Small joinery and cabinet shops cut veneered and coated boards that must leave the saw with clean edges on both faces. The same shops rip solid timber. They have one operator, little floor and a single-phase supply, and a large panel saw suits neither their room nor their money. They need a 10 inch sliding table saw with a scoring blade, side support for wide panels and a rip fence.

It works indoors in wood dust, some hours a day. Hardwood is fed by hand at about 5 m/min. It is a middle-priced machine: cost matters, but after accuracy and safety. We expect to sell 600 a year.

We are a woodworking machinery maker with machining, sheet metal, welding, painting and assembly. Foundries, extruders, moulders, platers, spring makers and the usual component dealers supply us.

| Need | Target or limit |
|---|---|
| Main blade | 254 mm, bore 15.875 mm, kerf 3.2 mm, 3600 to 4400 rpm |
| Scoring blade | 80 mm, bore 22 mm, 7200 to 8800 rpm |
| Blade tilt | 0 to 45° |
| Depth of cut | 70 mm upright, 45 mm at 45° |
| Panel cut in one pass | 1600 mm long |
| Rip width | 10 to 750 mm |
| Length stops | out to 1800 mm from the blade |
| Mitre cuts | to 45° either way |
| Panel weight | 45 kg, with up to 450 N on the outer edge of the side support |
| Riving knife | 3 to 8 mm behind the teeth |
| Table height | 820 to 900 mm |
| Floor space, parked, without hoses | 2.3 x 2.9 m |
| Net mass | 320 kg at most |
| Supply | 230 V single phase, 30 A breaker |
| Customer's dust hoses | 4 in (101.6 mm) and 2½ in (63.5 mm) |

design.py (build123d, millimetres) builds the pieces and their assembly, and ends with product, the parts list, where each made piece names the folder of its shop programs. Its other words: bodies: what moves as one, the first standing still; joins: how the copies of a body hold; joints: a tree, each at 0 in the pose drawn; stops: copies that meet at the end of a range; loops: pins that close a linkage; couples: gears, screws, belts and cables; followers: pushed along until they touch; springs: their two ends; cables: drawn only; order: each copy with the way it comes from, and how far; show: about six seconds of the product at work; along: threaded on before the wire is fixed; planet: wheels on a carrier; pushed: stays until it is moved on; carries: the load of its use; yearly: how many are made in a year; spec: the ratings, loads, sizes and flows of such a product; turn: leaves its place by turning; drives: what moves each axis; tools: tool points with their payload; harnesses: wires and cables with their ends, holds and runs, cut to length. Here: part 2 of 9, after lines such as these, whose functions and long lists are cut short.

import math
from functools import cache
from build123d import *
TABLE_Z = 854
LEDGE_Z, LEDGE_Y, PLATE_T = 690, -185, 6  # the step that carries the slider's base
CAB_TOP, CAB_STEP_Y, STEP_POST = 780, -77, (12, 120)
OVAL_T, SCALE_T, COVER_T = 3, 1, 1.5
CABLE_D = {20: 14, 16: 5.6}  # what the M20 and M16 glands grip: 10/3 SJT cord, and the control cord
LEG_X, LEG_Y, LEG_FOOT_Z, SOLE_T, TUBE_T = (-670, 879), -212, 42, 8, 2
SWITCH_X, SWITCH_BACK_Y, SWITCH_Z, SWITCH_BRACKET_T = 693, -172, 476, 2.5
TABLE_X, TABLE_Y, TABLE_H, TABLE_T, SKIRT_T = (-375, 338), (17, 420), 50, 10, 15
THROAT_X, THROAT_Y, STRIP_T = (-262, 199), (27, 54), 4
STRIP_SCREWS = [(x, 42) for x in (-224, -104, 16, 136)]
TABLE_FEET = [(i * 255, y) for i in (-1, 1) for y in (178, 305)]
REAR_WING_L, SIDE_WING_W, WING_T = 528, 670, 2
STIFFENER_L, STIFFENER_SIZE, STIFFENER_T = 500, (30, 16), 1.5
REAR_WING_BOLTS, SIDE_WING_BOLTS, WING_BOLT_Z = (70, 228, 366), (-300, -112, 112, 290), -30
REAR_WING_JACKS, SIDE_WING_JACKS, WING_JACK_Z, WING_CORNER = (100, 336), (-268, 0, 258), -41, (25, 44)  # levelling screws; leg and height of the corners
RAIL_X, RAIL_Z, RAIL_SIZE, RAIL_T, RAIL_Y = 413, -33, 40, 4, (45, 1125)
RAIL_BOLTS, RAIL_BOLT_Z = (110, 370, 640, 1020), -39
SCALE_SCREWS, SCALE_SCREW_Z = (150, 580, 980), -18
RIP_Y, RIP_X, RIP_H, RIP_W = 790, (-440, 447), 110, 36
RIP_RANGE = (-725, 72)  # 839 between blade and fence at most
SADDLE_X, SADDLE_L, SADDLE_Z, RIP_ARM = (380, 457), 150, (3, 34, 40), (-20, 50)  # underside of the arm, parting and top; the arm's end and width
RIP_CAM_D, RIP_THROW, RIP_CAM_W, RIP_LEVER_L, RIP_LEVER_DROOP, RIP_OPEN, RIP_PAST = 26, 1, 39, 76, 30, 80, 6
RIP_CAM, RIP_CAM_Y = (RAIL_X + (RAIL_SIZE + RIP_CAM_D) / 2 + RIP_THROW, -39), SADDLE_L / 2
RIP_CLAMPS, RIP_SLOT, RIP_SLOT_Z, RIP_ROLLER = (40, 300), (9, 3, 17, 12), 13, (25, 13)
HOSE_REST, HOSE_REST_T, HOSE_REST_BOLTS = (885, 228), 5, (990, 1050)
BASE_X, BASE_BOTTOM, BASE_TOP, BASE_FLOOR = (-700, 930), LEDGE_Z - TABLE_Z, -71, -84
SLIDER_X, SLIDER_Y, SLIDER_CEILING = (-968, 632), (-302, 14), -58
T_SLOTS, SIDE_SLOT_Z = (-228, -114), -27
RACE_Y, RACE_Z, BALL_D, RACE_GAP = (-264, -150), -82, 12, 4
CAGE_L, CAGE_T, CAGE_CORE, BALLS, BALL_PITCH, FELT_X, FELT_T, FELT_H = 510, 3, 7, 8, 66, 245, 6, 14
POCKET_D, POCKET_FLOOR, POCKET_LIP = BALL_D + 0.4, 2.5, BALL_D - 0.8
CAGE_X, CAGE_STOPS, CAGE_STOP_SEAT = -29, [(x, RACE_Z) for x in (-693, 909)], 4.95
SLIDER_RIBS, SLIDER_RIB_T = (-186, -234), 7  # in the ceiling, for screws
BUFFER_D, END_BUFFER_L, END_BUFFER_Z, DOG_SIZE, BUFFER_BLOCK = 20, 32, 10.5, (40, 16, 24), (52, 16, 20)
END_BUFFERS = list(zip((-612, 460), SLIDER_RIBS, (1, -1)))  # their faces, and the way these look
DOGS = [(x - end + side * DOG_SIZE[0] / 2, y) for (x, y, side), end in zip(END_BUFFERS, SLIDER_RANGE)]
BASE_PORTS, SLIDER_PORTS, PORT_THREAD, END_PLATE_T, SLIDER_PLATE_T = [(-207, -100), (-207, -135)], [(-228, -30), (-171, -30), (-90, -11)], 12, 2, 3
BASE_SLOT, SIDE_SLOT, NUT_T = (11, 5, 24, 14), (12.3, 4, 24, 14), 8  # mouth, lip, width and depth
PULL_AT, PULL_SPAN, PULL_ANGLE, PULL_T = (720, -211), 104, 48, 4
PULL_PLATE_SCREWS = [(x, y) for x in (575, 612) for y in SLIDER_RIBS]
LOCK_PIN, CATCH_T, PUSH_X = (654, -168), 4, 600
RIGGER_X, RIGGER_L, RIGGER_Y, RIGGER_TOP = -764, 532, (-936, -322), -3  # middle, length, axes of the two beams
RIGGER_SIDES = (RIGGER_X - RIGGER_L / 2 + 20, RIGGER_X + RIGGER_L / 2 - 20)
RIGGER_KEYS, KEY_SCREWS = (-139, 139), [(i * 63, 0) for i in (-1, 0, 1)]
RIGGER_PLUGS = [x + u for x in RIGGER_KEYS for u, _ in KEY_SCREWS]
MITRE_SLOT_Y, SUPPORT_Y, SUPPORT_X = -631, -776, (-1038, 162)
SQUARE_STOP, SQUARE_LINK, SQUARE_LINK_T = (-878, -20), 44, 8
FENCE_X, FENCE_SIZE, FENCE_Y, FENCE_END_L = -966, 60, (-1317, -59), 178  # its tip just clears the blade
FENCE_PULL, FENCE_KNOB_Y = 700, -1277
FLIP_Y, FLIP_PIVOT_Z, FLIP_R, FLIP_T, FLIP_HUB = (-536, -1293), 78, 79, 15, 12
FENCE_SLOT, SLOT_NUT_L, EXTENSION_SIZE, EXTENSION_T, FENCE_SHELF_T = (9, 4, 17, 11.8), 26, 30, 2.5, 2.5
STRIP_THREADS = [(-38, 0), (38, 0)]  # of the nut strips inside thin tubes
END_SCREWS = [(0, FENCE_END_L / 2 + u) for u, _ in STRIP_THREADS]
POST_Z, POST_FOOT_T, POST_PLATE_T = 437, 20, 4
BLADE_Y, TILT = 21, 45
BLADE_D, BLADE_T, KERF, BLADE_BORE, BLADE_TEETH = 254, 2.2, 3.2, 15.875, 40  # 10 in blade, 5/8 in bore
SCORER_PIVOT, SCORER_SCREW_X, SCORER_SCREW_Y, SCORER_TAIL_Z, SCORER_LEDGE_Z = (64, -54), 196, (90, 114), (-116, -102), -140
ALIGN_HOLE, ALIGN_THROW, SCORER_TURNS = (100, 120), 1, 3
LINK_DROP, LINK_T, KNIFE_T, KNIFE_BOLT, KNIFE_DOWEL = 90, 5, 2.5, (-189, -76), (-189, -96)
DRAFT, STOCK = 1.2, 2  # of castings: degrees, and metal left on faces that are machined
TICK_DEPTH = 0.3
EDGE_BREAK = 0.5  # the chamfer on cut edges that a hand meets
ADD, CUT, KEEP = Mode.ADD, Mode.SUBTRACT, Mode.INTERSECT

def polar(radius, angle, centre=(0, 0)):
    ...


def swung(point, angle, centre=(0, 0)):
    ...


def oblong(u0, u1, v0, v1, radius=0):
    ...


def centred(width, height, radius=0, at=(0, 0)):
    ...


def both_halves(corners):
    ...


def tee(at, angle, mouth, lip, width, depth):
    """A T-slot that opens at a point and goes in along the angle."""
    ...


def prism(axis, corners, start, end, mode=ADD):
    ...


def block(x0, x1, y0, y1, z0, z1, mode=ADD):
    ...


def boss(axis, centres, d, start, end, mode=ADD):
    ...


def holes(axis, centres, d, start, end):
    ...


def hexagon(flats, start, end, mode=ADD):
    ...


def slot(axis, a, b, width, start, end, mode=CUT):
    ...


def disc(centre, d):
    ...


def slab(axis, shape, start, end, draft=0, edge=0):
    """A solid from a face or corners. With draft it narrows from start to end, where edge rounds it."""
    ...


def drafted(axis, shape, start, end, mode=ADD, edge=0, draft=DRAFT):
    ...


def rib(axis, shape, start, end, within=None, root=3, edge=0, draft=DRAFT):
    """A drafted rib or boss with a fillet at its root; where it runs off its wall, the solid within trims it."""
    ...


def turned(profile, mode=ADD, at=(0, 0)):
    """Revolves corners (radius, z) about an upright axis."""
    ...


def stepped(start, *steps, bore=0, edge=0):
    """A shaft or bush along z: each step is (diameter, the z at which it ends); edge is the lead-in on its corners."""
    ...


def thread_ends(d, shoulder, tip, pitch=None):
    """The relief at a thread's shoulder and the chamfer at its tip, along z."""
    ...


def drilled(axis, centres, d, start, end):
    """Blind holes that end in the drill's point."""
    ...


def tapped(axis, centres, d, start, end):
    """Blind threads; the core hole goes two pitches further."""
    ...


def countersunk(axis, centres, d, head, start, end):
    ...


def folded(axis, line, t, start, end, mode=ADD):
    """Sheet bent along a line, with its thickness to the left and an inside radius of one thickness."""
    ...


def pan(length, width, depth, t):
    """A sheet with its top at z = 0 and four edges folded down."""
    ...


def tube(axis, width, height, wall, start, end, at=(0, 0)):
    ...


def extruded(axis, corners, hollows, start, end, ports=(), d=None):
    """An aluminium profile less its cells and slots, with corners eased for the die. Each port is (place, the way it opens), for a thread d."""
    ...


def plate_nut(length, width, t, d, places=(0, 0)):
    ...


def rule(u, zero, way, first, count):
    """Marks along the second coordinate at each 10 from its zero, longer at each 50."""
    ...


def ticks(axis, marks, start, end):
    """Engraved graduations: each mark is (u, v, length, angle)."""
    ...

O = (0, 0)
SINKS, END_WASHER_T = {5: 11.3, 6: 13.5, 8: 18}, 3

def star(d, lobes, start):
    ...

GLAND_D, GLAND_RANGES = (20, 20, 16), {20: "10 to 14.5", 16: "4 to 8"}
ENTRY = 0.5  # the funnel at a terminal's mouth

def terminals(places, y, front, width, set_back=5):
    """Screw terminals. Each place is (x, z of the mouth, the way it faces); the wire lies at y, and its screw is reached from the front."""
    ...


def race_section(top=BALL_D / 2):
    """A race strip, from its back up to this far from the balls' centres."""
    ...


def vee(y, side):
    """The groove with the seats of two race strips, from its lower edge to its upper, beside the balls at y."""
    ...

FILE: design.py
def base_section(vees):
    front, back = RACE_Y[0] + RACE_GAP / 2, RACE_Y[1] - RACE_GAP / 2
    return [(-268, BASE_BOTTOM, 2), (-172, BASE_BOTTOM, 2), (back, -138, 4), *vee(RACE_Y[1], -1) * vees, (back, BASE_TOP), (-169, BASE_TOP, 3), (-169, BASE_FLOOR, 1), (-245, BASE_FLOOR, 1), (-245, BASE_TOP, 3),
            (front, BASE_TOP), *vee(RACE_Y[0], 1)[::-1] * vees, (front, -108, 2), (-252, -118, 2), (-252, -124, 2), (-268, -134, 2)]


BLOCK_HOLES = [(-23, 0), (-43, 0)]
BLOCK_SCREWS = [(x + side * (u - END_BUFFER_L), y) for x, y, side in END_BUFFERS for u, _ in BLOCK_HOLES]


@cache
def make_slider_base():
    cells = [[(-264, -160), (-228, -160), (-228, -146), (-209, -146), (-209, -90), (-253, -90), (-258, -95), (-258, -106), (-248, -116), (-248, -126), (-264, -136)],
             [(-205, -146), (-196, -146), (-196, -160), (-174, -160), (-156, -136), (-156, -95), (-161, -90), (-205, -90)]]
    with BuildPart() as p:
        extruded("x", base_section(True), [*cells, tee((LEG_Y, BASE_BOTTOM), 90, *BASE_SLOT)], *BASE_X, [(at, 0) for at in BASE_PORTS], 5)
        for end in BASE_X:
            holes("x", BASE_PORTS, 5, end - PORT_THREAD, end + PORT_THREAD)
        holes("z", BLOCK_SCREWS, 6, BASE_FLOOR - 6, BASE_FLOOR)
        for y, side in zip(RACE_Y, (1, -1)):
            tapped("y", CAGE_STOPS, 4, y, y + side * (CAGE_STOP_SEAT + 11))
    return p.part


def base_cap(t):
    prism("x", base_section(False), 0, t)
    holes("x", BASE_PORTS, 5.5, 0, t)
    prism("x", centred(24, 9, 1, (LEG_Y, BASE_BOTTOM + 9.5)), 0, t, CUT)


@cache
def make_base_end_plate():
    with BuildPart() as p:
        base_cap(END_PLATE_T)
    return p.part


@cache
def make_base_catch_plate():
    """The end plate at the operator's end; its tongue takes the slider's lock pin."""
    y, catch = LOCK_PIN[1], LOCK_PIN[0] - SLIDER_X[1]
    with BuildPart() as p:
        base_cap(CATCH_T)
        block(0, CATCH_T, RACE_Y[0] + 12, SLIDER_RIBS[0] - DOG_SIZE[1] / 2 - 2, BASE_FLOOR, BASE_TOP)  # leaves a slot for the stop dog
        block(0, CATCH_T, y - 8, y + 20, BASE_TOP - 10, BASE_TOP, CUT)
        folded("y", [(60, BASE_TOP - 8), (40, BASE_TOP), (0, BASE_TOP), (0, BASE_FLOOR - 2)], CATCH_T, y - 8, y + 15)
        holes("z", (catch, y), 8.5, BASE_TOP - CATCH_T, BASE_TOP)
    return p.part


@cache
def make_base_race():
    with BuildPart() as p:
        prism("x", race_section(), *BASE_X)
    return p.part


@cache
def make_slider_race():
    with BuildPart() as p:
        prism("x", race_section(), *SLIDER_X)
    return p.part


BALL_X = [(k - (BALLS - 1) / 2) * BALL_PITCH for k in range(BALLS)]
POCKETS, FELT_WINDOWS = [(x, 0) for x in BALL_X], [centred(FELT_T - 0.4, FELT_H - 0.2, 1.6, (side * FELT_X, 0)) for side in (-1, 1)]


@cache
def make_ball_cage():
    """The lips of its pockets keep the balls in the base's race, with or without the slider. Its core meets the stops of base and slider."""
    with BuildPart() as p:
        prism("x", both_halves([(CAGE_T / 2, -10), (CAGE_T / 2, -6), (CAGE_CORE / 2, -4), (CAGE_CORE / 2, 4), (CAGE_T / 2, 6), (CAGE_T / 2, 10)]), -CAGE_L / 2, CAGE_L / 2)
        holes("y", POCKETS, POCKET_LIP, -CAGE_CORE, CAGE_CORE)
        holes("y", POCKETS, POCKET_D, -CAGE_CORE, POCKET_FLOOR)
        for window in FELT_WINDOWS:
            prism("y", window, -CAGE_CORE, CAGE_CORE, CUT)
    return p.part


@cache
def make_race_wiper():
    """Oiled felt that sweeps the races ahead of the balls."""
    with BuildPart() as p:
        apex = BALL_D / math.sqrt(2) + 0.1
        top = (apex - FELT_H / 2, FELT_H / 2)
        prism("x", [(side * u, side * v) for side in (1, -1) for u, v in ((top[0], -top[1]), (apex, 0), top)], -FELT_T / 2, FELT_T / 2)
    return p.part


@cache
def make_ball():
    with BuildPart() as p:
        Sphere(BALL_D / 2)
    return p.part


@cache
def make_buffer():
    with BuildPart() as p:
        turned([(0, -6), (3, -6), (3, 0), (BUFFER_D / 2, 0), (BUFFER_D / 2, 18, 2), (0, 18)])
    return p.part


@cache
def make_end_buffer():
    with BuildPart() as p:
        turned([(0, -10), (3, -10), (3, 0), (BUFFER_D / 2, 0), (BUFFER_D / 2, END_BUFFER_L, 2), (0, END_BUFFER_L)])
    return p.part


@cache
def make_buffer_block():  # stands in the dog's way and backs an end buffer
    length, width, height = BUFFER_BLOCK
    with BuildPart() as p:
        block(-length, 0, -width / 2, width / 2, 0, height)
        countersunk("z", BLOCK_HOLES, 6.6, SINKS[6], height, 0)
        tapped("x", (0, END_BUFFER_Z), 6, 0, -12)
    return p.part


SWITCH_SCREWS, SWITCH_HANGERS = [(i * 25, z) for i in (-1, 1) for z in (25, 175)], (-24, 24)
LID_SCREWS = [(i * 37, 194) for i in (-1, 1)]
SWITCH_GLANDS = [(-22, -52), (24, -24), (16, -54)]


@cache
def make_switch_bracket():
    top, t = LEDGE_Z - SWITCH_Z, SWITCH_BRACKET_T
    with BuildPart() as p:
        folded("z", [(-46, 52), (-46, 0), (46, 0), (46, 52)], t, -10, top - 8)
        folded("x", [(t, top - 20), (t, top), (-56, top)], t, -38, 38)
        holes("y", SWITCH_SCREWS, 5.5, 0, 3)
        holes("y", [(x, DIN_Z) for x in DIN_SCREWS], 4.5, 0, 3)
        holes("x", (24, 18), 7, -50, 50)
        holes("z", [(x, LEG_Y - SWITCH_BACK_Y) for x in SWITCH_HANGERS], 9, top - 3, top)
    return p.part


STOP_BUTTON, START_BUTTON, SWITCH_DEPTH = (20, 50), (29, 100), 128
SWITCH_HALF, SWITCH_H, SWITCH_SPLIT, SWITCH_T = 44, 202, -71, 3
DIN_Z, DIN_Y, DIN_W, DIN_L, DIN_SCREWS = 130, (-7, -14.5), 35, 80, (-25, 25)  # EN 60715 TH 35-7.5 rail
STARTER_X, STARTER_W, STARTER_Y, POLE_Y, POLE_PITCH = -17, 45, (-9.5, -68, -94), -56, 14  # back, shoulder and front
CONTACTOR_Z, OVERLOAD_Z, COIL_Y = (DIN_Z - 37, DIN_Z + 37), (52, DIN_Z - 37), -26
HOLDING_X, HOLDING_Z, TRIP_Y, TRIP_Z = 10.2, (DIN_Z - 27, DIN_Z + 27), (-20, -83), 80  # the auxiliary contacts
RAIL_TERMINALS, TERMINAL_W, TERMINAL_Y, TERMINAL_HALF = (19.2, 27.4, 35.6), 8, -31, 29  # two for earth, one for the fuse
TIE_BRIDGE = (36, -57, 80)  # its face, on the side wall
CONTACT_Y, CONTACT_HALF, BUTTON_STROKE = (SWITCH_SPLIT, -83, -95), 15, 4  # back, wires and front of the buttons' contacts


@cache
def make_magnetic_switch():
    inner, rail_screws = SWITCH_HALF - SWITCH_T, [(x, DIN_Z) for x in DIN_SCREWS]
    with BuildPart() as p:
        prism("y", oblong(-SWITCH_HALF, SWITCH_HALF, 0, SWITCH_H, 5), SWITCH_SPLIT, 0)
        prism("y", oblong(-inner, inner, 7, SWITCH_H - SWITCH_T, 3), SWITCH_SPLIT, -SWITCH_T, CUT)
        boss("y", LID_SCREWS, 12, SWITCH_SPLIT, -SWITCH_T)
        boss("y", SWITCH_SCREWS, 11, -12, -SWITCH_T)
        slot("y", *rail_screws, 20, DIN_Y[0], -SWITCH_T, ADD)
        for x, z in (STOP_BUTTON, START_BUTTON):  # ledges for the buttons' contacts
            block(x - 6, inner, SWITCH_SPLIT, SWITCH_SPLIT + SWITCH_T, z - 8, z + 8)
            holes("y", (x, z), 6, SWITCH_SPLIT, SWITCH_SPLIT + SWITCH_T)
        prism("x", centred(6, 10, 0, TIE_BRIDGE[1:]), TIE_BRIDGE[0], inner)
        prism("x", centred(6, 5, 0, TIE_BRIDGE[1:]), TIE_BRIDGE[0] + 2, inner, CUT)
        holes("y", LID_SCREWS, 4, SWITCH_SPLIT, SWITCH_SPLIT + 13)
        holes("y", SWITCH_SCREWS, 5, -10, 0)
        holes("y", rail_screws, 4.5, DIN_Y[0], 0)
        boss("z", SWITCH_GLANDS, 20, -10, 8)
        for at, d in zip(SWITCH_GLANDS, GLAND_D):
            holes("z", at, CABLE_D[d], -10, 8)
    return p.part


@cache
def make_din_rail():
    (back, lip), half = DIN_Y, DIN_W / 2
    with BuildPart() as p:
        folded("x", [(lip + 1, -half), (lip + 1, 4 - half), (back, 4 - half), (back, half - 4), (lip + 1, half - 4), (lip + 1, half)], 1, -DIN_L / 2, DIN_L / 2)
        holes("y", [(x, 0) for x in DIN_SCREWS], 4.5, lip, back)
    return p.part


def rail_foot(width):
    """The recess and the two catches by which a device clips on the rail, at z = 0."""
    lip, half = DIN_Y[1], DIN_W / 2
    side = [(0, half + 0.6), (lip + 3, half + 0.6), (lip + 1.05, half - 0.5), (lip + 1.05, half + 0.05), (lip, half + 0.05)]
    prism("x", side + [(y, -z) for y, z in side[::-1]], -width, width, CUT)


POLES = [k * POLE_PITCH for k in (-1, 0, 1)]


@cache
def make_contactor():
    (back, shoulder, front), half, high, side_high = STARTER_Y, STARTER_W / 2, CONTACTOR_Z[1] - DIN_Z, HOLDING_Z[1] - DIN_Z
    side_x = HOLDING_X - STARTER_X
    with BuildPart() as p:
        prism("x", oblong(shoulder, back, -high, high, 1.5), -half, half)
        prism("x", oblong(front, back, -18, 18, 2), -half, half)
        prism("x", oblong(shoulder, -36, -side_high, side_high, 1.5), half, 2 * side_x - half)
        block(-7, 7, front, front + 2, -4, 4, CUT)  # shows where the armature stands
        rail_foot(half)
        terminals([(x, side * high, side) for x in POLES for side in (-1, 1)], POLE_Y, shoulder, 11, 8)
        terminals([(side_x, side * side_high, side) for side in (-1, 1)], POLE_Y, shoulder, 7)
        terminals([(x, high, 1) for x in POLES[::2]], COIL_Y, back, 7)
    return p.part


@cache
def make_overload_relay():  # its three pins stand in the contactor's lower terminals
    (back, shoulder, front), (z0, z1), half = STARTER_Y, OVERLOAD_Z, STARTER_W / 2
    with BuildPart() as p:
        prism("x", oblong(shoulder, back - 4, z0, z1, 1.5), -half, half)
        prism("x", oblong(front, back - 4, z0 + 15, z1 - 3, 2), -half, half)
        boss("z", [(x, POLE_Y) for x in POLES], 3, z1, z1 + ENTRY)
        for x, d, high in ((-10, 13, 1.5), (11, 8, 4)):  # current dial and reset button
            boss("y", (x, z0 + 26), d, front - high, front)
        block(-14, -6, front - 2, front - 0.5, z0 + 25.5, z0 + 26.5, CUT)
        terminals([(x, z0, -1) for x in POLES], POLE_Y, shoulder, 11, 8)
        holes("x", [(y, TRIP_Z) for y in TRIP_Y], 6, half - ENTRY, half)
    return p.part


def rail_terminal(front):
    back, half = STARTER_Y[0], TERMINAL_HALF
    prism("x", [(back, -half), (back, half), (-38, half), (front, half - 4, 1), (front, 4 - half, 1), (-38, -half)], -TERMINAL_W / 2, TERMINAL_W / 2)
    rail_foot(TERMINAL_W)
    terminals([(0, side * half, side) for side in (-1, 1)], TERMINAL_Y, front, 6.5, 8)


@cache
def make_earth_terminal():  # its foot earths the rail
    with BuildPart() as p:
        rail_terminal(-46)
    return p.part


@cache
def make_fuse_terminal():
    with BuildPart() as p:
        rail_terminal(-42)
        prism("x", [(-42, -16), (-42, 16), (-48, 16, 3), (-48, -19), (-46, -19), (-46, -16)], -3.5, 3.5)  # the lever that holds the fuse
    return p.part


@cache
def make_contact_block():
    back, wires, front = CONTACT_Y
    with BuildPart() as p:
        prism("x", oblong(front, back, -CONTACT_HALF, CONTACT_HALF, 1.5), -6, 6)
        boss("y", O, 5.9, back, back + SWITCH_T + 0.05)
        drafted("y", disc(O, 7), back + SWITCH_T + 0.05, back + SWITCH_T + 2, draft=25)
        block(-1, 1, back, back + SWITCH_T + 2, -4, 4, CUT)
        holes("y", O, 6.2, front, front + BUTTON_STROKE + 3)
        terminals([(0, side * CONTACT_HALF, side) for side in (-1, 1)], wires, front, 9)
    return p.part


@cache
def make_switch_lid():
    t, back, front = SWITCH_T, SWITCH_SPLIT, -SWITCH_DEPTH
    with BuildPart() as p:
        prism("y", oblong(-SWITCH_HALF, SWITCH_HALF, 0, SWITCH_H, 5), back - t, back)
        for wall, mode in ((0, ADD), (t, CUT)):
            face, half = front + wall, SWITCH_HALF - 1 - wall
            prism("x", [(back, 4 + wall), (face, 4 + wall, 4 - wall), (face, 116 - wall), (face + 4, 118 - wall), (face + 6, 152 - wall, 5 - wall), (back, 156 - wall)], -half, half, mode)
        prism("y", centred(24, 30, 4, START_BUTTON), front - 2, front)
        boss("y", [STOP_BUTTON, START_BUTTON], 21, front, front + 19)
        holes("y", LID_SCREWS, 4.5, back - t, back)
        holes("y", [STOP_BUTTON, START_BUTTON], 16, front - 2, front + 12 + BUTTON_STROKE)
        holes("y", [STOP_BUTTON, START_BUTTON], 6.2, front, front + 19)
    return p.part


BUTTON_STEM = -SWITCH_DEPTH - CONTACT_Y[2] - 3


@cache
def make_stop_button():
    with BuildPart() as p:
        turned([(0, -12), (7.9, -12), (7.9, 10), (21, 10), (21, 19, 3), (9, 22), (0, 22)])
        boss("z", O, 6, BUTTON_STEM, 0)
    return p.part


@cache
def make_start_button():
    with BuildPart() as p:
        stepped(BUTTON_STEM, (6, -12), (15.8, 7))
        prism("z", centred(24, 30, 4), 7, 11)
    return p.part


# ---- Fixed tables
TABLE_STOCK, TABLE_RIB, TABLE_RIBS_X, TABLE_RIBS_Y = 4, 6, (-255, -85, 85, 255), (205, 305)
TABLE_BOSS = (298, TABLE_Y[0] + 25)
TABLE_KEYHOLES = [ALIGN_HOLE, *((SCORER_SCREW_X, BLADE_Y + y) for y in SCORER_SCREW_Y)]
THROAT_STEPS = [(oblong(*THROAT_X, 0, THROAT_Y[1], 6), -STRIP_T), (oblong(*THROAT_X, 0, THROAT_Y[0] + 7, 6), -TABLE_T - 1)]
RAIL_NUT_SEATS = [oblong(TABLE_X[1] - SKIRT_T - 24, TABLE_X[1] - SKIRT_T, y - 22, y + 22, 11) for y in RAIL_BOLTS[:2]]


@cache
def table_casting():
    (x0, x1), (y0, y1), half = TABLE_X, TABLE_Y, TABLE_RIB / 2
    left, right, back = x0 + SKIRT_T, x1 - SKIRT_T - STOCK, y1 - 12
    xs, ys = (left - half, *TABLE_RIBS_X, right + half), (*TABLE_RIBS_Y, back + half)
    cells = [oblong(a + half, b - half, c + half, d - half, 8) for a, b in zip(xs, xs[1:]) for c, d in zip(ys, ys[1:])]
    with BuildPart() as p:
        drafted("z", oblong(x0 - TABLE_STOCK, x1 + TABLE_STOCK, y0 - TABLE_STOCK, y1 + TABLE_STOCK, 4), TABLE_STOCK, -TABLE_H)
        for cell in (oblong(left, right, y0 - 30, ys[0] - half, 8), *cells):
            drafted("z", cell, -TABLE_H, -TABLE_T, CUT, 4, 1.5)
        drafted("z", oblong(left + 10, right - 10, y0, back - 10, 20), -TABLE_H, -38, CUT, draft=45)  # the ribs are lower than the skirt
        for at in TABLE_FEET:
            drafted("z", disc(at, 31), 1 - TABLE_T, -TABLE_H - STOCK)
        drafted("z", centred(28, 32, 6, TABLE_BOSS), -TABLE_T, -TABLE_H, edge=3, draft=3)
        fillet([edge for wall in p.faces().filter_by(Plane.XY) if abs(wall.center().Z + TABLE_T) < 1e-4 for root in wall.inner_wires() for edge in root.edges()], 3)
    return p.part


@cache
def make_main_table():
    """Lifted by eye bolts in the wings' threads."""
    (x0, x1), (y0, y1) = TABLE_X, TABLE_Y
    with BuildPart() as p:
        add(table_casting())
        with BuildPart(mode=KEEP) as milled:
            block(x0, x1, y0, y1, -TABLE_H, 0)
            chamfer(milled.edges().group_by(Axis.Z)[-1], EDGE_BREAK)
        for corners, floor in THROAT_STEPS:
            prism("z", corners, floor, 0, CUT)
        for seat in RAIL_NUT_SEATS:
            prism("z", seat, -TABLE_H, RAIL_BOLT_Z + 12, CUT)
        tapped("z", TABLE_FEET, 10, -TABLE_H, -26)
        holes("z", STRIP_SCREWS, 5, -TABLE_T, 0)
        holes("z", TABLE_KEYHOLES, 14, -TABLE_T, 0)
        holes("x", [(y, WING_BOLT_Z) for y in REAR_WING_BOLTS], 8, x0, x0 + SKIRT_T + 3)
        holes("y", [(x, WING_BOLT_Z) for x in SIDE_WING_BOLTS], 8, y1 - 16, y1)
        holes("x", [(y, RAIL_BOLT_Z) for y in RAIL_BOLTS[:2]], 11, x1 - SKIRT_T, x1)
        holes("x", (SCALE_SCREWS[0], SCALE_SCREW_Z), 6, x1 - SKIRT_T - 4, x1)
    return p.part


@cache
def make_table_spacer():
    with BuildPart() as p:
        stepped(0, (25, TABLE_Z - TABLE_H - CAB_TOP), bore=11, edge=0.5)
    return p.part


@cache
def make_throat_strip():
    x0, x1, (y0, y1) = THROAT_X[0] + 0.3, THROAT_X[1] - 0.3, THROAT_Y
    with BuildPart() as p:
        prism("z", [(x0, y0), (x1, y0), (x1, y1 - 0.3, 6), (x0, y1 - 0.3, 6)], -STRIP_T, 0)
        countersunk("z", STRIP_SCREWS, 6, SINKS[5], 0, -STRIP_T)
    return p.part


REAR_WING_AT = (TABLE_X[0] - REAR_WING_L / 2, sum(TABLE_Y) / 2)
SIDE_WING_AT = (sum(TABLE_X) / 2, TABLE_Y[1] + SIDE_WING_W / 2)


@cache
def make_rear_wing():
    with BuildPart() as p:
        pan(REAR_WING_L, TABLE_Y[1] - TABLE_Y[0], TABLE_H, WING_T)
        holes("x", [(y - REAR_WING_AT[1], WING_BOLT_Z) for y in REAR_WING_BOLTS], 9, 0, REAR_WING_L)
        holes("x", [(y - REAR_WING_AT[1], WING_JACK_Z) for y in REAR_WING_JACKS], 9, 0, REAR_WING_L)
    return p.part


@cache
def make_side_wing():
    (x, y), length = SIDE_WING_AT, TABLE_X[1] - TABLE_X[0]
    with BuildPart() as p:
        pan(length, SIDE_WING_W, TABLE_H + 4, WING_T)
        holes("y", [(b - x, WING_BOLT_Z) for b in SIDE_WING_BOLTS], 9, -SIDE_WING_W, 0)
        holes("y", [(b - x, WING_JACK_Z) for b in SIDE_WING_JACKS], 9, -SIDE_WING_W, 0)
        holes("x", [(b - y, RAIL_BOLT_Z) for b in RAIL_BOLTS[2:]], 11, 0, length)
        holes("x", [(b - y, SCALE_SCREW_Z) for b in SCALE_SCREWS[1:]], 6.6, 0, length)
        holes("x", [(b - y, WING_BOLT_Z) for b in HOSE_REST_BOLTS], 9, -length, 0)
    return p.part


@cache
def make_wing_stiffener():
    (width, depth), half = STIFFENER_SIZE, STIFFENER_L / 2
    with BuildPart() as p:
        folded("x", both_halves([(width / 2, -depth), (width / 2, 0)]), STIFFENER_T, -half, half)
    return p.part


WING_PAD = (40, 42, 8)


@cache
def make_wing_pad():  # clamps the bolted edge right up to its fold
    (width, height, t), top = WING_PAD, -2 * WING_T - 0.5 - WING_BOLT_Z
    with BuildPart() as p:
        prism("z", oblong(top - height, top, -width / 2, width / 2, 3), 0, t)
        holes("z", O, 9, 0, t)
    return p.part


@cache
def make_wing_corner():  # joins two folded edges, so that the sides carry the wing
    leg, height = WING_CORNER
    with BuildPart() as p:
        folded("z", [(0, leg), (0, 0), (leg, 0)], WING_T, -height, 0)
    return p.part


@cache
def make_hose_support():
    y, z = HOSE_REST
    with BuildPart() as p:
        prism("x", [(968, -TABLE_H, 4), (1088, -TABLE_H, 4), (y + 68, z - 34), (y + 68, z - 4, 4), (y + 56, z - 4, 4), (y + 56, z - 35, 26), (y - 74, z - 35, 34), (y - 74, z + 14, 4), (y - 86, z + 14, 4), (y - 86, z - 40, 20), (y - 16, z - 66, 20)], -HOSE_REST_T, 0)
        holes("x", [(b, WING_BOLT_Z) for b in HOSE_REST_BOLTS], 9, -HOSE_REST_T, 0)
    return p.part


# ---- Rip fence; it has y = 0 on its face, the saddle and its keeper have y = 0 on the fence's back
RAIL_STOPS = (RIP_Y + RIP_W + RIP_RANGE[0] - 3.2, RIP_Y + RIP_W + SADDLE_L + RIP_RANGE[1] + 5.2)
RIP_PADS, PAD_TIP = [(RIP_CAM_Y + v, -22) for v in (-62, 62)], (4, 1.2)  # two screws against which the cam clamps: they set its bite and square the fence
CHANNEL = (RAIL_X - RAIL_SIZE / 2 - 0.8, RAIL_X + RAIL_SIZE / 2 + 0.5, RAIL_Z - RAIL_SIZE / 2 - 0.5, RAIL_Z + RAIL_SIZE / 2)  # the saddle's room for the rail
CAM_NOTCH, CAM_NOTCH_Z = (RIP_CAM_Y - RIP_CAM_W / 2 - 0.5, RIP_CAM_Y + RIP_CAM_W / 2 + 0.5), RIP_CAM[1] + 19.4
CAM_CENTRE = polar(RIP_THROW, 180 + RIP_LEVER_DROOP - RIP_PAST)
RIP_PIN_L, RIP_PLUG_L = 90, 12
RIP_PIN_FLOOR = RIP_PLUG_L + RIP_PIN_L + 1
KEEPER_T, KEEPER_SCREWS = 10, [(438.8, RIP_CAM_Y + v) for v in (-60, -35, 35, 60)]
RIP_SCALE_Y, RIP_SCALE_W, RIP_SCALE_Z, RIP_MARKS = (55, 1090), 24, (-28, -1), rule(2, BLADE_Y + KERF / 2, 1, 40, 85)


@cache
def make_rip_rail():
    with BuildPart() as p:
        tube("y", RAIL_SIZE, RAIL_SIZE, RAIL_T, *RAIL_Y)
        holes("x", [(y, RAIL_BOLT_Z - RAIL_Z) for y in RAIL_BOLTS], 10.5, -RAIL_SIZE, 0)
        holes("z", [(0, y) for y in RAIL_STOPS], 6, 0, RAIL_SIZE)
    return p.part


RAIL_BAR = (10, 16)


@cache
def make_rail_bar():  # takes the studs' threads inside the rail
    with BuildPart() as p:
        block(0, RAIL_BAR[0], RAIL_BOLTS[0] - 20, RAIL_BOLTS[-1] + 20, -RAIL_BAR[1] / 2, RAIL_BAR[1] / 2)
        holes("x", [(y, 0) for y in RAIL_BOLTS], 10, 0, RAIL_BAR[0])
    return p.part


@cache
def make_rail_spacer():
    with BuildPart() as p:
        stepped(0, (18, RAIL_X - RAIL_SIZE / 2 - TABLE_X[1]), bore=11, edge=0.5)
    return p.part


@cache
def make_rip_scale():
    (under, top), screws = RIP_SCALE_Z, [(y, SCALE_SCREW_Z) for y in SCALE_SCREWS]
    with BuildPart() as p:
        extruded("y", [(0, top), (RIP_SCALE_W, top, 7), (RIP_SCALE_W, under, 2), (0, under)], [oblong(3, RIP_SCALE_W - 3, under + 3, top - 3, 1.5)], *RIP_SCALE_Y)
        holes("x", screws, 6.6, 0, 3)
        holes("x", screws, 11, RIP_SCALE_W / 2, RIP_SCALE_W)
        ticks("z", RIP_MARKS, top - TICK_DEPTH, top)
    return p.part


@cache
def make_rip_fence():
    """Upright it is clamped by the slot in its back. Laid on its face and clamped by the slot in its sole, its low edge passes under the guard."""
    slots = [tee((RIP_W, RIP_SLOT_Z), 180, *RIP_SLOT), tee((RIP_SLOT_Z - 1, 1), 90, *RIP_SLOT)]
    cells = [[(2.5, 15.5), (21.5, 15.5), (21.5, 24), (RIP_W - 2.5, 24), (RIP_W - 2.5, 39.5), (10, 54), (2.5, 54)], oblong(2.5, 9.5, 56.5, RIP_H - 2.5, 1)]
    with BuildPart() as p:
        extruded("x", [(0, 1), (RIP_W, 1, 1), (RIP_W, 41, 3), (12, 56, 3), (12, RIP_H, 2), (0, RIP_H, 1)], cells + slots, *RIP_X)
    return p.part


@cache
def make_rip_clamp_bar():
    with BuildPart() as p:
        block(RIP_CLAMPS[0] - 40, RIP_CLAMPS[1] + 40, -NUT_T, 0, -8, 8)
        holes("y", [(x, 0) for x in RIP_CLAMPS], 8, -NUT_T, 0)
    return p.part

@cache
def saddle_casting():
    (x0, x1), (under, parting, top), (end, width), (left, right, floor, roof) = SADDLE_X, SADDLE_Z, RIP_ARM, CHANNEL
    face, back, sole, y0, y1 = -STOCK - 1, width - 2, floor - STOCK, 1, SADDLE_L + 1
    pads = [(x + u, y, 3) for x in RIP_CLAMPS[::-1] for u, y in ((20, back), (14, width - face), (-14, width - face), (-20, back))]
    plan = [(end + face, face, 4), (x0 - 16, face, 4), (x0 - 10, y0, 4), (x1, y0, 5), (x1, y1, 5), (x0 - 6, y1, 8), (330, back, 8), *pads, (end + face, back, 4)]
    ribs = [end, *RIP_CLAMPS]
    pockets = [oblong(a + 14, b - 14, 6, back - 6, 5) for a, b in zip(ribs, ribs[1:])]
    pockets += [[(ribs[-1] + 14, 7, 5), (x0 - 4, 7, 5), (x0 - 4, y1 - 14, 3), (335, back - 6, 8), (ribs[-1] + 14, back - 6, 5)]]
    with BuildPart() as p:
        drafted("z", plan, parting, sole)
        prism("y", [(end - 10, under), (x0, under, 3), (x0 + 1, -28.5, 2), (left + STOCK, -28.5), (left + STOCK + 0.5, roof - STOCK, 2), (right - STOCK - 1, roof - STOCK, 2),
                    (right - STOCK, sole), (end - 10, sole)], 2 * face, y1 + 1, CUT)
        drafted("z", plan, parting, top, edge=2.5)
        for pocket in pockets:
            drafted("z", pocket, under, parting, CUT, 3, 1.5)
        drafted("z", oblong(left + 6, right - 6, 14, SADDLE_L - 12, 5), roof - STOCK, parting, CUT, 3, 1.5)
    return p.part


@cache
def make_rip_saddle():
    """Rides on the rail; its arm reaches over the table and carries the fence."""
    (x0, x1), (end, width), (_, right, floor, _) = SADDLE_X, RIP_ARM, CHANNEL
    with BuildPart() as p:
        add(saddle_casting())
        block(end, x1, 0, 2 * SADDLE_L, floor, SADDLE_Z[2], KEEP)
        prism("y", oblong(*CHANNEL), 0, 2 * SADDLE_L, CUT)
        block(right, x1, *CAM_NOTCH, floor, CAM_NOTCH_Z, CUT)
        for x in RIP_CLAMPS:
            block(x - 20, x + 20, width, width + 5, 0, SADDLE_Z[2], CUT)
        holes("y", [(x, RIP_SLOT_Z) for x in RIP_CLAMPS], 9, 0, width)
        drilled("y", RIP_CAM, 8.1, 0, RIP_PIN_FLOOR)
        tapped("y", RIP_CAM, 10, 0, RIP_PLUG_L + 3)
        tapped("z", KEEPER_SCREWS, 5, floor, floor + 12)
        holes("x", RIP_ROLLER, 8, end, end + 16)
        holes("x", RIP_PADS, 6, x0 - 2, RAIL_X)
    return p.part


@cache
def make_pad_screw(d, length):
    with BuildPart() as p:
        stepped(-length - PAD_TIP[1], (PAD_TIP[0], -length), (d, 0))
        hexagon(d / 2, -d / 2, 0, CUT)
    return p.part


@cache
def make_rip_keeper():
    """Hooks the saddle under the rail, and stops the lever past centre."""
    with BuildPart() as p:
        prism("z", oblong(422, SADDLE_X[1], 3, SADDLE_L - 1, 3), -KEEPER_T, 0)
        countersunk("z", KEEPER_SCREWS, 5.5, SINKS[5], -KEEPER_T, 0)
    return p.part


@cache
def make_rip_cam():
    """An eccentric with its lever along +x; locked, its high side has gone past centre on the rail."""
    with BuildPart() as p:
        boss("y", CAM_CENTRE, RIP_CAM_D, -RIP_CAM_W / 2, RIP_CAM_W / 2)
        holes("y", O, 8.05, -RIP_CAM_W, RIP_CAM_W)
        holes("x", O, 8, 0, RIP_CAM_D)
    return p.part


@cache
def make_rip_cam_pin():
    with BuildPart() as p:
        stepped(0, (8, RIP_PIN_L), edge=0.8)
    return p.part


@cache
def make_rip_lever():
    """Threaded at both ends; its tip holds the cam's pin."""
    with BuildPart() as p:
        stepped(0, (8, RIP_LEVER_L), edge=0.8)
    return p.part


@cache
def make_rip_grip():
    with BuildPart() as p:
        turned([(0, 16), (4, 16), (4, 0), (8, 0), (10.5, 64, 3), (0, 64)])
    return p.part


@cache
def make_rip_roller():
    """Carries the arm's end on the table."""
    with BuildPart() as p:
        stepped(0, (2 * RIP_ROLLER[1], LINK_T), bore=10.1, edge=0.5)
    return p.part


# ---- Slider
LIP_EDGE, LIP_BEVEL = 2, 1.6  # the bevel lies parallel to the tilted blades
SLIDER_LIP = [(SLIDER_Y[0], 0, 3), (SLIDER_Y[1], 0), (SLIDER_Y[1], -LIP_EDGE), (SLIDER_Y[1] - LIP_BEVEL, -LIP_EDGE - LIP_BEVEL), (-40, -6), (-126, -38)]  # undercut for the tilted blade
SLIDER_SLOTS = [*(tee((y, 0), -90, 15.9, 4.7, 31.8, 12.7) for y in T_SLOTS), tee((SLIDER_Y[0], SIDE_SLOT_Z), 0, *SIDE_SLOT)]  # on top: 5/8 in mouth, 1-1/4 in bottom, 1/2 in high


@cache
def make_sliding_table():
    front, back, y0, rib = RACE_Y[0] - RACE_GAP / 2, RACE_Y[1] + RACE_GAP / 2, SLIDER_Y[0], SLIDER_CEILING + SLIDER_RIB_T
    corners = [*SLIDER_LIP, (-131, SLIDER_CEILING), (-132, -86), (-140, -94), (back, -94), *vee(RACE_Y[1], 1), (back, SLIDER_CEILING), (front, SLIDER_CEILING), *vee(RACE_Y[0], -1)[::-1],
               (front, -96), (y0 + 3.5, -96), (y0 + 3.5, -118, 1), (y0, -118, 1), (y0, -92), (y0 + 0.4, -91), (y0, -90)]
    cells = [[(-298.5, -3.5), (-247.5, -3.5), (-247.5, -16.2), (-229.8, -16.2), (-229.8, rib), (-241, rib), (-245, -54.5), (-270, -54.5), (-270, -71), (-279, -80), (-279, -92.5),
              (-298.5, -92.5), (-298.5, -42.5), (-284.5, -42.5), (-284.5, -11.5), (-298.5, -11.5)],
             [(-226.2, -16.2), (-208.5, -16.2), (-208.5, -3.5), (-172.8, -3.5), (-172.8, -54.5), (-177, -54.5), (-180, rib), (-192, rib), (-196, -54.5), (-226.2, -54.5)],
             [(-169.2, -3.5), (-133.5, -3.5), (-133.5, -16.2), (-94.5, -16.2), (-94.5, -3.5), (-54, -3.5), (-54, -7.5), (-129, -35.5), (-134.5, -57.5), (-135.2, -79), (-144, -70),
              (-144, -54.5), (-169.2, -54.5)]]
    with BuildPart() as p:
        extruded("x", corners, cells + SLIDER_SLOTS, *SLIDER_X, [(at, 0) for at in SLIDER_PORTS], 5)
        for end in SLIDER_X:
            holes("x", SLIDER_PORTS, 5, end - PORT_THREAD, end + PORT_THREAD)
        holes("z", PULL_PLATE_SCREWS, 5, SLIDER_CEILING, rib)
        holes("z", DOG_SCREWS, 6, SLIDER_CEILING, rib)
    return p.part


DOG_HOLES = [(-11, 0), (11, 0)]
DOG_SCREWS = [(x + u, y) for x, y in DOGS for u, _ in DOG_HOLES]


@cache
def make_slider_end_plate():
    """Its two ears close the races, so that a cage which has crept is pushed back and no ball is uncovered."""
    front, back, under, ear = RACE_Y[0] - 0.5, RACE_Y[1] + 0.5, SLIDER_CEILING + 1, RACE_Z - 8
    with BuildPart() as p:
        prism("x", [*SLIDER_LIP, (-131, SLIDER_CEILING), (-132.5, ear, 6), (back, ear, 2), (back, under, 2), (front, under, 2), (front, ear, 2), (SLIDER_Y[0], ear, 3)], 0, SLIDER_PLATE_T)
        for corners in SLIDER_SLOTS:
            prism("x", corners, 0, SLIDER_PLATE_T, CUT)
        holes("x", SLIDER_PORTS, 5.5, 0, SLIDER_PLATE_T)
    return p.part


@cache
def make_stop_dog():
    length, width, height = DOG_SIZE
    with BuildPart() as p:
        prism("z", centred(length, width), -height, 0)
        countersunk("z", DOG_HOLES, 6.6, SINKS[6], -height, 0)
    return p.part


PULL_FEET = [polar(i * PULL_SPAN / 2, PULL_ANGLE, PULL_AT) for i in (-1, 1)]


@cache
def make_pull_plate():
    with BuildPart() as p:
        prism("z", [(560, -256, 4), (640, -256, 3), (640, -272, 6), (772, -272, 8), (772, -154, 8), (560, -154, 4)], -PULL_T, 0)
        countersunk("z", PULL_PLATE_SCREWS, 5.5, SINKS[5], -PULL_T, 0)
        holes("z", PULL_FEET, 6.6, -PULL_T, 0)
        holes("z", LOCK_PIN, 16, -PULL_T, 0)
    return p.part


@cache
def make_pull_handle():
    half = PULL_SPAN / 2
    with BuildPart() as p:
        prism("y", [(-half - 12, 0), (-half - 10, 24, 10), (10 - half, 44, 8), (half - 10, 44, 8), (half + 10, 24, 10), (half + 12, 0), (half - 12, 0), (half - 14, 35, 6), (14 - half, 35, 6), (12 - half, 0)], -11, 11)
        holes("z", [(-half, 0), (half, 0)], 6, 0, 14)
    return p.part


@cache
def make_lock_body():
    with BuildPart() as p:
        stepped(-5, (16, 0), (18, 36))
        hexagon(22, 0, 7)
        holes("z", O, 8.1, -5, 36)
    return p.part


@cache
def make_lock_pin():
    with BuildPart() as p:
        stepped(-9, (8, 46), (13, 56))
        prism("x", [(3, 47), (14, 47, 6), (22, 43, 6), (38, 43, 4), (38, 56, 4), (3, 56)], -4, 4)
        hexagon(4, 53, 56, CUT)
    return p.part


@cache
def make_push_handle():
    with BuildPart() as p:
        turned([(0, -12), (5, -12), (5, 0), (14, 0), (14, 8), (11, 14, 4), (15.5, 85, 60), (15, 118, 5), (0, 118)])
        holes("z", [polar(18, 45 * k) for k in range(8)], 8, 14, 118)  # flutes
    return p.part


@cache
def make_push_nut():
    with BuildPart() as p:
        plate_nut(36, 23, NUT_T, 10)
    return p.part


# ---- Outrigger
RIGGER_GAP, SLEEVE_D = (RIGGER_Y[0] + 20, RIGGER_Y[1] - 20), 16
RIGGER_SLOT_Z, FENCE_PIVOTS = SIDE_SLOT_Z - RIGGER_TOP + 40, [(side * (FENCE_X - RIGGER_X), 0) for side in (1, -1)]  # from the inner beam's middle
ANGLE_MARKS = [((RIGGER_Y[1] - MITRE_SLOT_Y + 20) * math.tan(math.radians(a)) + FENCE_SIZE / 2 / math.cos(math.radians(a)), 0, 5 if a % 5 else 9, 90 + a) for a in range(46)]


@cache
def make_outer_beam():
    with BuildPart() as p:
        tube("x", 40, 80, TUBE_T, -RIGGER_L / 2, RIGGER_L / 2)
        holes("z", STRIP_THREADS, 6.6, -40, 0)
    return p.part


@cache
def make_nut_strip():
    with BuildPart() as p:
        plate_nut(100, 20, PLATE_T, 6, STRIP_THREADS)
    return p.part


@cache
def make_inner_beam():
    plugs = [(x, RIGGER_SLOT_Z) for x in RIGGER_PLUGS]
    with BuildPart() as p:
        tube("x", 40, 80, TUBE_T, -RIGGER_L / 2, RIGGER_L / 2)
        holes("y", plugs, 20, -20, 0)
        holes("y", plugs, 6.6, 0, 20)
        holes("y", (0, RIGGER_SLOT_Z), 11, 0, 20)
        holes("y", (0, RIGGER_SLOT_Z), SLEEVE_D, -20, 0)
        holes("z", FENCE_PIVOTS, 8.1, -40, 40)
    return p.part


@cache
def make_outrigger_key():
    """Hangs the outrigger in the slider's side slot."""
    with BuildPart() as p:
        prism("z", centred(156, 12), 0, 10)
        holes("z", KEY_SCREWS, 6, 0, 10)
    return p.part


@cache
def make_side_beam():
    with BuildPart() as p:
        tube("y", 40, 40, TUBE_T, *RIGGER_GAP)
        holes("z", (0, SUPPORT_Y), 9, 0, 20)
        holes("z", (0, SUPPORT_Y), SLEEVE_D, -20, 0)
    return p.part


@cache
def make_beam_sleeve():  # keeps a clamp screw from crushing its tube
    with BuildPart() as p:
        stepped(0, (SLEEVE_D, 40 - TUBE_T), bore=11)
    return p.part


@cache
def make_cross_beam():
    with BuildPart() as p:
        tube("x", 30, 40, TUBE_T, -RIGGER_L / 2, RIGGER_L / 2)
    return p.part


@cache
def make_angle_scale():
    """Read at the crosscut fence's face; x = 0 lies in line with its pivot."""
    with BuildPart() as p:
        block(20, 390, -10, 10, 0, SCALE_T)
        ticks("z", ANGLE_MARKS, SCALE_T - TICK_DEPTH, SCALE_T)
    return p.part


@cache
def make_hole_plug():
    with BuildPart() as p:
        turned([(0, 2), (10, 1.6), (12.5, 0), (9.9, 0), (9.9, -TUBE_T - 0.1), (10.4, -TUBE_T - 0.1), (9.4, -7), (8.6, -7), (8.6, 0), (0, 0)])
    return p.part


@cache
def make_outrigger_bar():
    with BuildPart() as p:
        plate_nut(100, 23, NUT_T, 10)
    return p.part


@cache
def make_square_bracket():
    half = PLATE_T / 2
    with BuildPart() as p:
        prism("x", [(RIGGER_GAP[0], RIGGER_TOP - 40), (-850, RIGGER_TOP - 40), (-850, RIGGER_TOP, 2), (RIGGER_GAP[0], RIGGER_TOP)], -half, half)
        holes("x", [SQUARE_STOP, (SQUARE_STOP[0] - 22, SQUARE_STOP[1] + 5)], 8, -half, half)
    return p.part


@cache
def make_square_link():
    """Swings up to bring its screw behind the crosscut fence at 90 degrees."""
    with BuildPart() as p:
        slot("z", O, (SQUARE_LINK, 0), 18, 0, SQUARE_LINK_T, ADD)
        holes("z", O, 8.2, 0, SQUARE_LINK_T)
        holes("z", (SQUARE_LINK, 0), 6, 0, SQUARE_LINK_T)
    return p.part


@cache
def make_support_bar():
    under = RIGGER_TOP - 40
    half = [(30, -2), (30, under + 2), (10.5, under + 2), (10.5, under + FENCE_SLOT[3] + 2)]
    with BuildPart() as p:
        extruded("x", oblong(-32, 32, under, 0, 2), [both_halves(half), tee((0, under), 90, *FENCE_SLOT)], *SUPPORT_X)
    return p.part


@cache
def make_support_strip():  # runs in the support bar's slot and takes both knobs
    with BuildPart() as p:
        block(RIGGER_SIDES[0] - 13, RIGGER_SIDES[1] + 13, -8, 8, 0, PLATE_T)
        holes("z", [(x, 0) for x in RIGGER_SIDES], 8, 0, PLATE_T)
    return p.part


@cache
def make_slot_nut():
    with BuildPart() as p:
        plate_nut(SLOT_NUT_L, 16.4, PLATE_T, 8)
    return p.part


@cache
def make_post():
    with BuildPart() as p:
        tube("z", 40, 40, TUBE_T, 0, TABLE_Z + RIGGER_TOP - 80 - POST_PLATE_T - POST_Z - POST_FOOT_T)
    return p.part


@cache
def make_post_plate():
    with BuildPart() as p:
        prism("z", centred(100, 48, 3), -POST_PLATE_T, 0)
        holes("z", STRIP_THREADS, 6.6, -POST_PLATE_T, 0)
    return p.part


@cache
def make_post_foot():
    with BuildPart() as p:
        prism("z", centred(40, 40, 3), 0, POST_FOOT_T)
        holes("z", O, 14, 0, POST_FOOT_T)
    return p.part


@cache
def make_post_stud():
    """M20, levels the outrigger; the post turns on its journal."""
    with BuildPart() as p:
        stepped(-198, (20, 0), (13.92, 30), edge=1)
    return p.part


# ---- Crosscut fence; its pieces have x = 0 on its middle and z = 0 on the table
FENCE_MID = (0, FENCE_SIZE / 2)
FENCE_PORTS = [(i * 25, FENCE_SIZE / 2 + i * 25) for i in (-1, 1)]
FENCE_MARKS, EXTENSION_MARKS = rule(12, BLADE_Y - KERF / 2, -1, 90, 125), rule(-7, FENCE_END_L, 1, 10, FENCE_PULL // 10)


def fence_section(start, end):
    half, hollows = FENCE_SIZE / 2, [centred(EXTENSION_SIZE + 0.4, EXTENSION_SIZE + 0.4, 1, FENCE_MID)]
    for angle in (0, 90, 180, 270):
        hollows += [tee(polar(half, angle, FENCE_MID), angle + 180, *FENCE_SLOT),
                    [swung((u, half + v), angle, FENCE_MID) for u, v in ((11, 17.5), (17.5, 17.5), (17.5, 11), (27.5, 11), (27.5, 27.5), (11, 27.5))]]
    extruded("y", centred(FENCE_SIZE, FENCE_SIZE, 1.5, FENCE_MID), hollows, start, end, zip(FENCE_PORTS, (45, 225)), 4)


@cache
def make_crosscut_fence():
    with BuildPart() as p:
        fence_section(*FENCE_Y)
        holes("y", FENCE_PORTS, 4, FENCE_Y[1] - PORT_THREAD, FENCE_Y[1])
        holes("z", (0, FENCE_KNOB_Y), 8.5, 0, 20)
        ticks("z", FENCE_MARKS, FENCE_SIZE - TICK_DEPTH, FENCE_SIZE)
    return p.part


@cache
def make_fence_end():
    with BuildPart() as p:
        fence_section(0, FENCE_END_L)
        holes("y", FENCE_PORTS, 4, 0, PORT_THREAD)
        holes("z", END_SCREWS, 6.6, 0, 20)
    return p.part


@cache
def make_extension_bar():
    half = EXTENSION_SIZE / 2
    with BuildPart() as p:
        tube("y", EXTENSION_SIZE, EXTENSION_SIZE, EXTENSION_T, 0, 1100)
        holes("z", END_SCREWS, 6.6, -half, 0)
        ticks("z", EXTENSION_MARKS, half - TICK_DEPTH, half)
    return p.part


@cache
def make_fence_cap():
    with BuildPart() as p:
        prism("y", centred(FENCE_SIZE, FENCE_SIZE, 1.5, FENCE_MID), -END_PLATE_T, 0)
        holes("y", FENCE_PORTS, 4.5, -END_PLATE_T, 0)
    return p.part


@cache
def make_fence_shelf():
    """Carries the far end of long work."""
    with BuildPart() as p:
        prism("z", [(-42, -2, 3), (42, -2, 3), (96, 86, 3), (96, FENCE_END_L - 2, 3), (-96, FENCE_END_L - 2, 3), (-96, 86, 3)], -FENCE_SHELF_T, 0)
        holes("z", END_SCREWS, 6.6, -FENCE_SHELF_T, 0)
    return p.part


TIP_T, TIP_NOSE, TIP_L, TIP_R = 3, (-12, FENCE_SIZE / 2, 0, 28), 76, 5.5


def tip_slope(wall):
    """What is left under the nose's sloping end, a wall's thickness further in."""
    return slab("x", [(0, -1), (TIP_L - wall, -1), (TIP_L - wall, 14 - wall / 2, 2), (0, 55 - 1.15 * wall)], -FENCE_SIZE, FENCE_SIZE)


def tip_core():
    x0, x1, z0, z1 = TIP_NOSE
    corners = oblong(x0 + TIP_T, x1 - TIP_T, z0 + TIP_T, z1 - TIP_T, TIP_R - TIP_T)
    corners[2] = (*corners[2][:2], 2)
    core = (slab("y", corners, 0, TIP_L, 1) & tip_slope(TIP_T)).solid()
    return core.fillet(1, Shell(core.faces().filter_by(lambda face: face.normal_at().Y > 0.2)).edges())


@cache
def make_fence_tip():
    """The plastic end that the blade may cut into."""
    x0, x1, z0, z1 = TIP_NOSE
    plate = [(-x1, z0, 1.5), (x1, z0, TIP_R), (x1, FENCE_SIZE, 1.5), (-x1, FENCE_SIZE, 1.5)]
    with BuildPart() as p:
        drafted("y", plate, 0, TIP_T, draft=1)
        rib("y", oblong(x0, x1 + 10, z0 - 10, z1, TIP_R), TIP_T, TIP_L, slab("y", plate, 0, TIP_L, 1) & tip_slope(0), 1, draft=1)
        add(tip_core(), mode=CUT)
        holes("y", FENCE_PORTS, 4.5, 0, TIP_T)
    return p.part


PIVOT_SEAT, PIVOT_FOOT, BOLT_FLAT, BOLT_FLATS = -0.2, RIGGER_TOP - 80, 4.5, (RIGGER_TOP - 32, RIGGER_TOP - 1)
PIVOT_NUT_Y, PIVOT_LOCK, THUMB_SCREW_L = (-90, 22), (0, -75), 16


@cache
def make_thumb_screw():
    with BuildPart() as p:
        stepped(-THUMB_SCREW_L, (6, 0), (24, 5))
        holes("z", [polar(12.4, 15 * k) for k in range(24)], 2, 0, 5)
    return p.part


@cache
def make_fence_pivot():
    with BuildPart() as p:
        stepped(PIVOT_FOOT - 13, (8, RIGGER_TOP), (15, PIVOT_SEAT), (6, 9))
        thread_ends(6, PIVOT_SEAT, 9)
        thread_ends(8, PIVOT_FOOT + 5, PIVOT_FOOT - 13)
    return p.part


@cache
def make_pivot_nut():
    """Sits in the fence's lower slot between two fixed nuts; the pivot seats on its tongue, and the thumb screw in its tail takes up the play."""
    with BuildPart() as p:
        prism("y", both_halves([(4.4, PIVOT_SEAT), (4.4, 4.1), (8.2, 4.1, 0.5), (8.2, 10, 1)]), *PIVOT_NUT_Y)
        holes("z", [O, PIVOT_LOCK], 6, PIVOT_SEAT, 10)
    return p.part


@cache
def make_fence_bolt():
    """Its round head turns and slides in the fence's slot, and its flats run between the cross beams."""
    with BuildPart() as p:
        stepped(RIGGER_TOP - 58, (8, BOLT_FLATS[0]), (20, BOLT_FLATS[1]), (8.8, FENCE_SLOT[1]))
        turned([(0, FENCE_SLOT[1]), (8, FENCE_SLOT[1]), (8, 9.5), (7.5, 10), (0, 10)])
        thread_ends(8, BOLT_FLATS[0], RIGGER_TOP - 58)
        for side in (-1, 1):
            block(-15, 15, side * BOLT_FLAT, side * 15, *BOLT_FLATS, CUT)
    return p.part


@cache
def make_fence_washer():
    with BuildPart() as p:
        stepped(0, (32, 3), bore=9)
    return p.part


@cache
def make_fence_knob():
    with BuildPart() as p:
        stepped(0, (22, 16))
        star(48, 8, 16)
        holes("z", O, 8, 0, 20)
    return p.part


FLIP_KNOB, FLIP_EAR, STOP_L, STOP_H = 70, 26, 110, FLIP_PIVOT_Z - FENCE_SIZE + 10
STOP_NOTCH, STOP_NOTCH_Z = (-FLIP_EAR - 24, -FLIP_EAR), 9
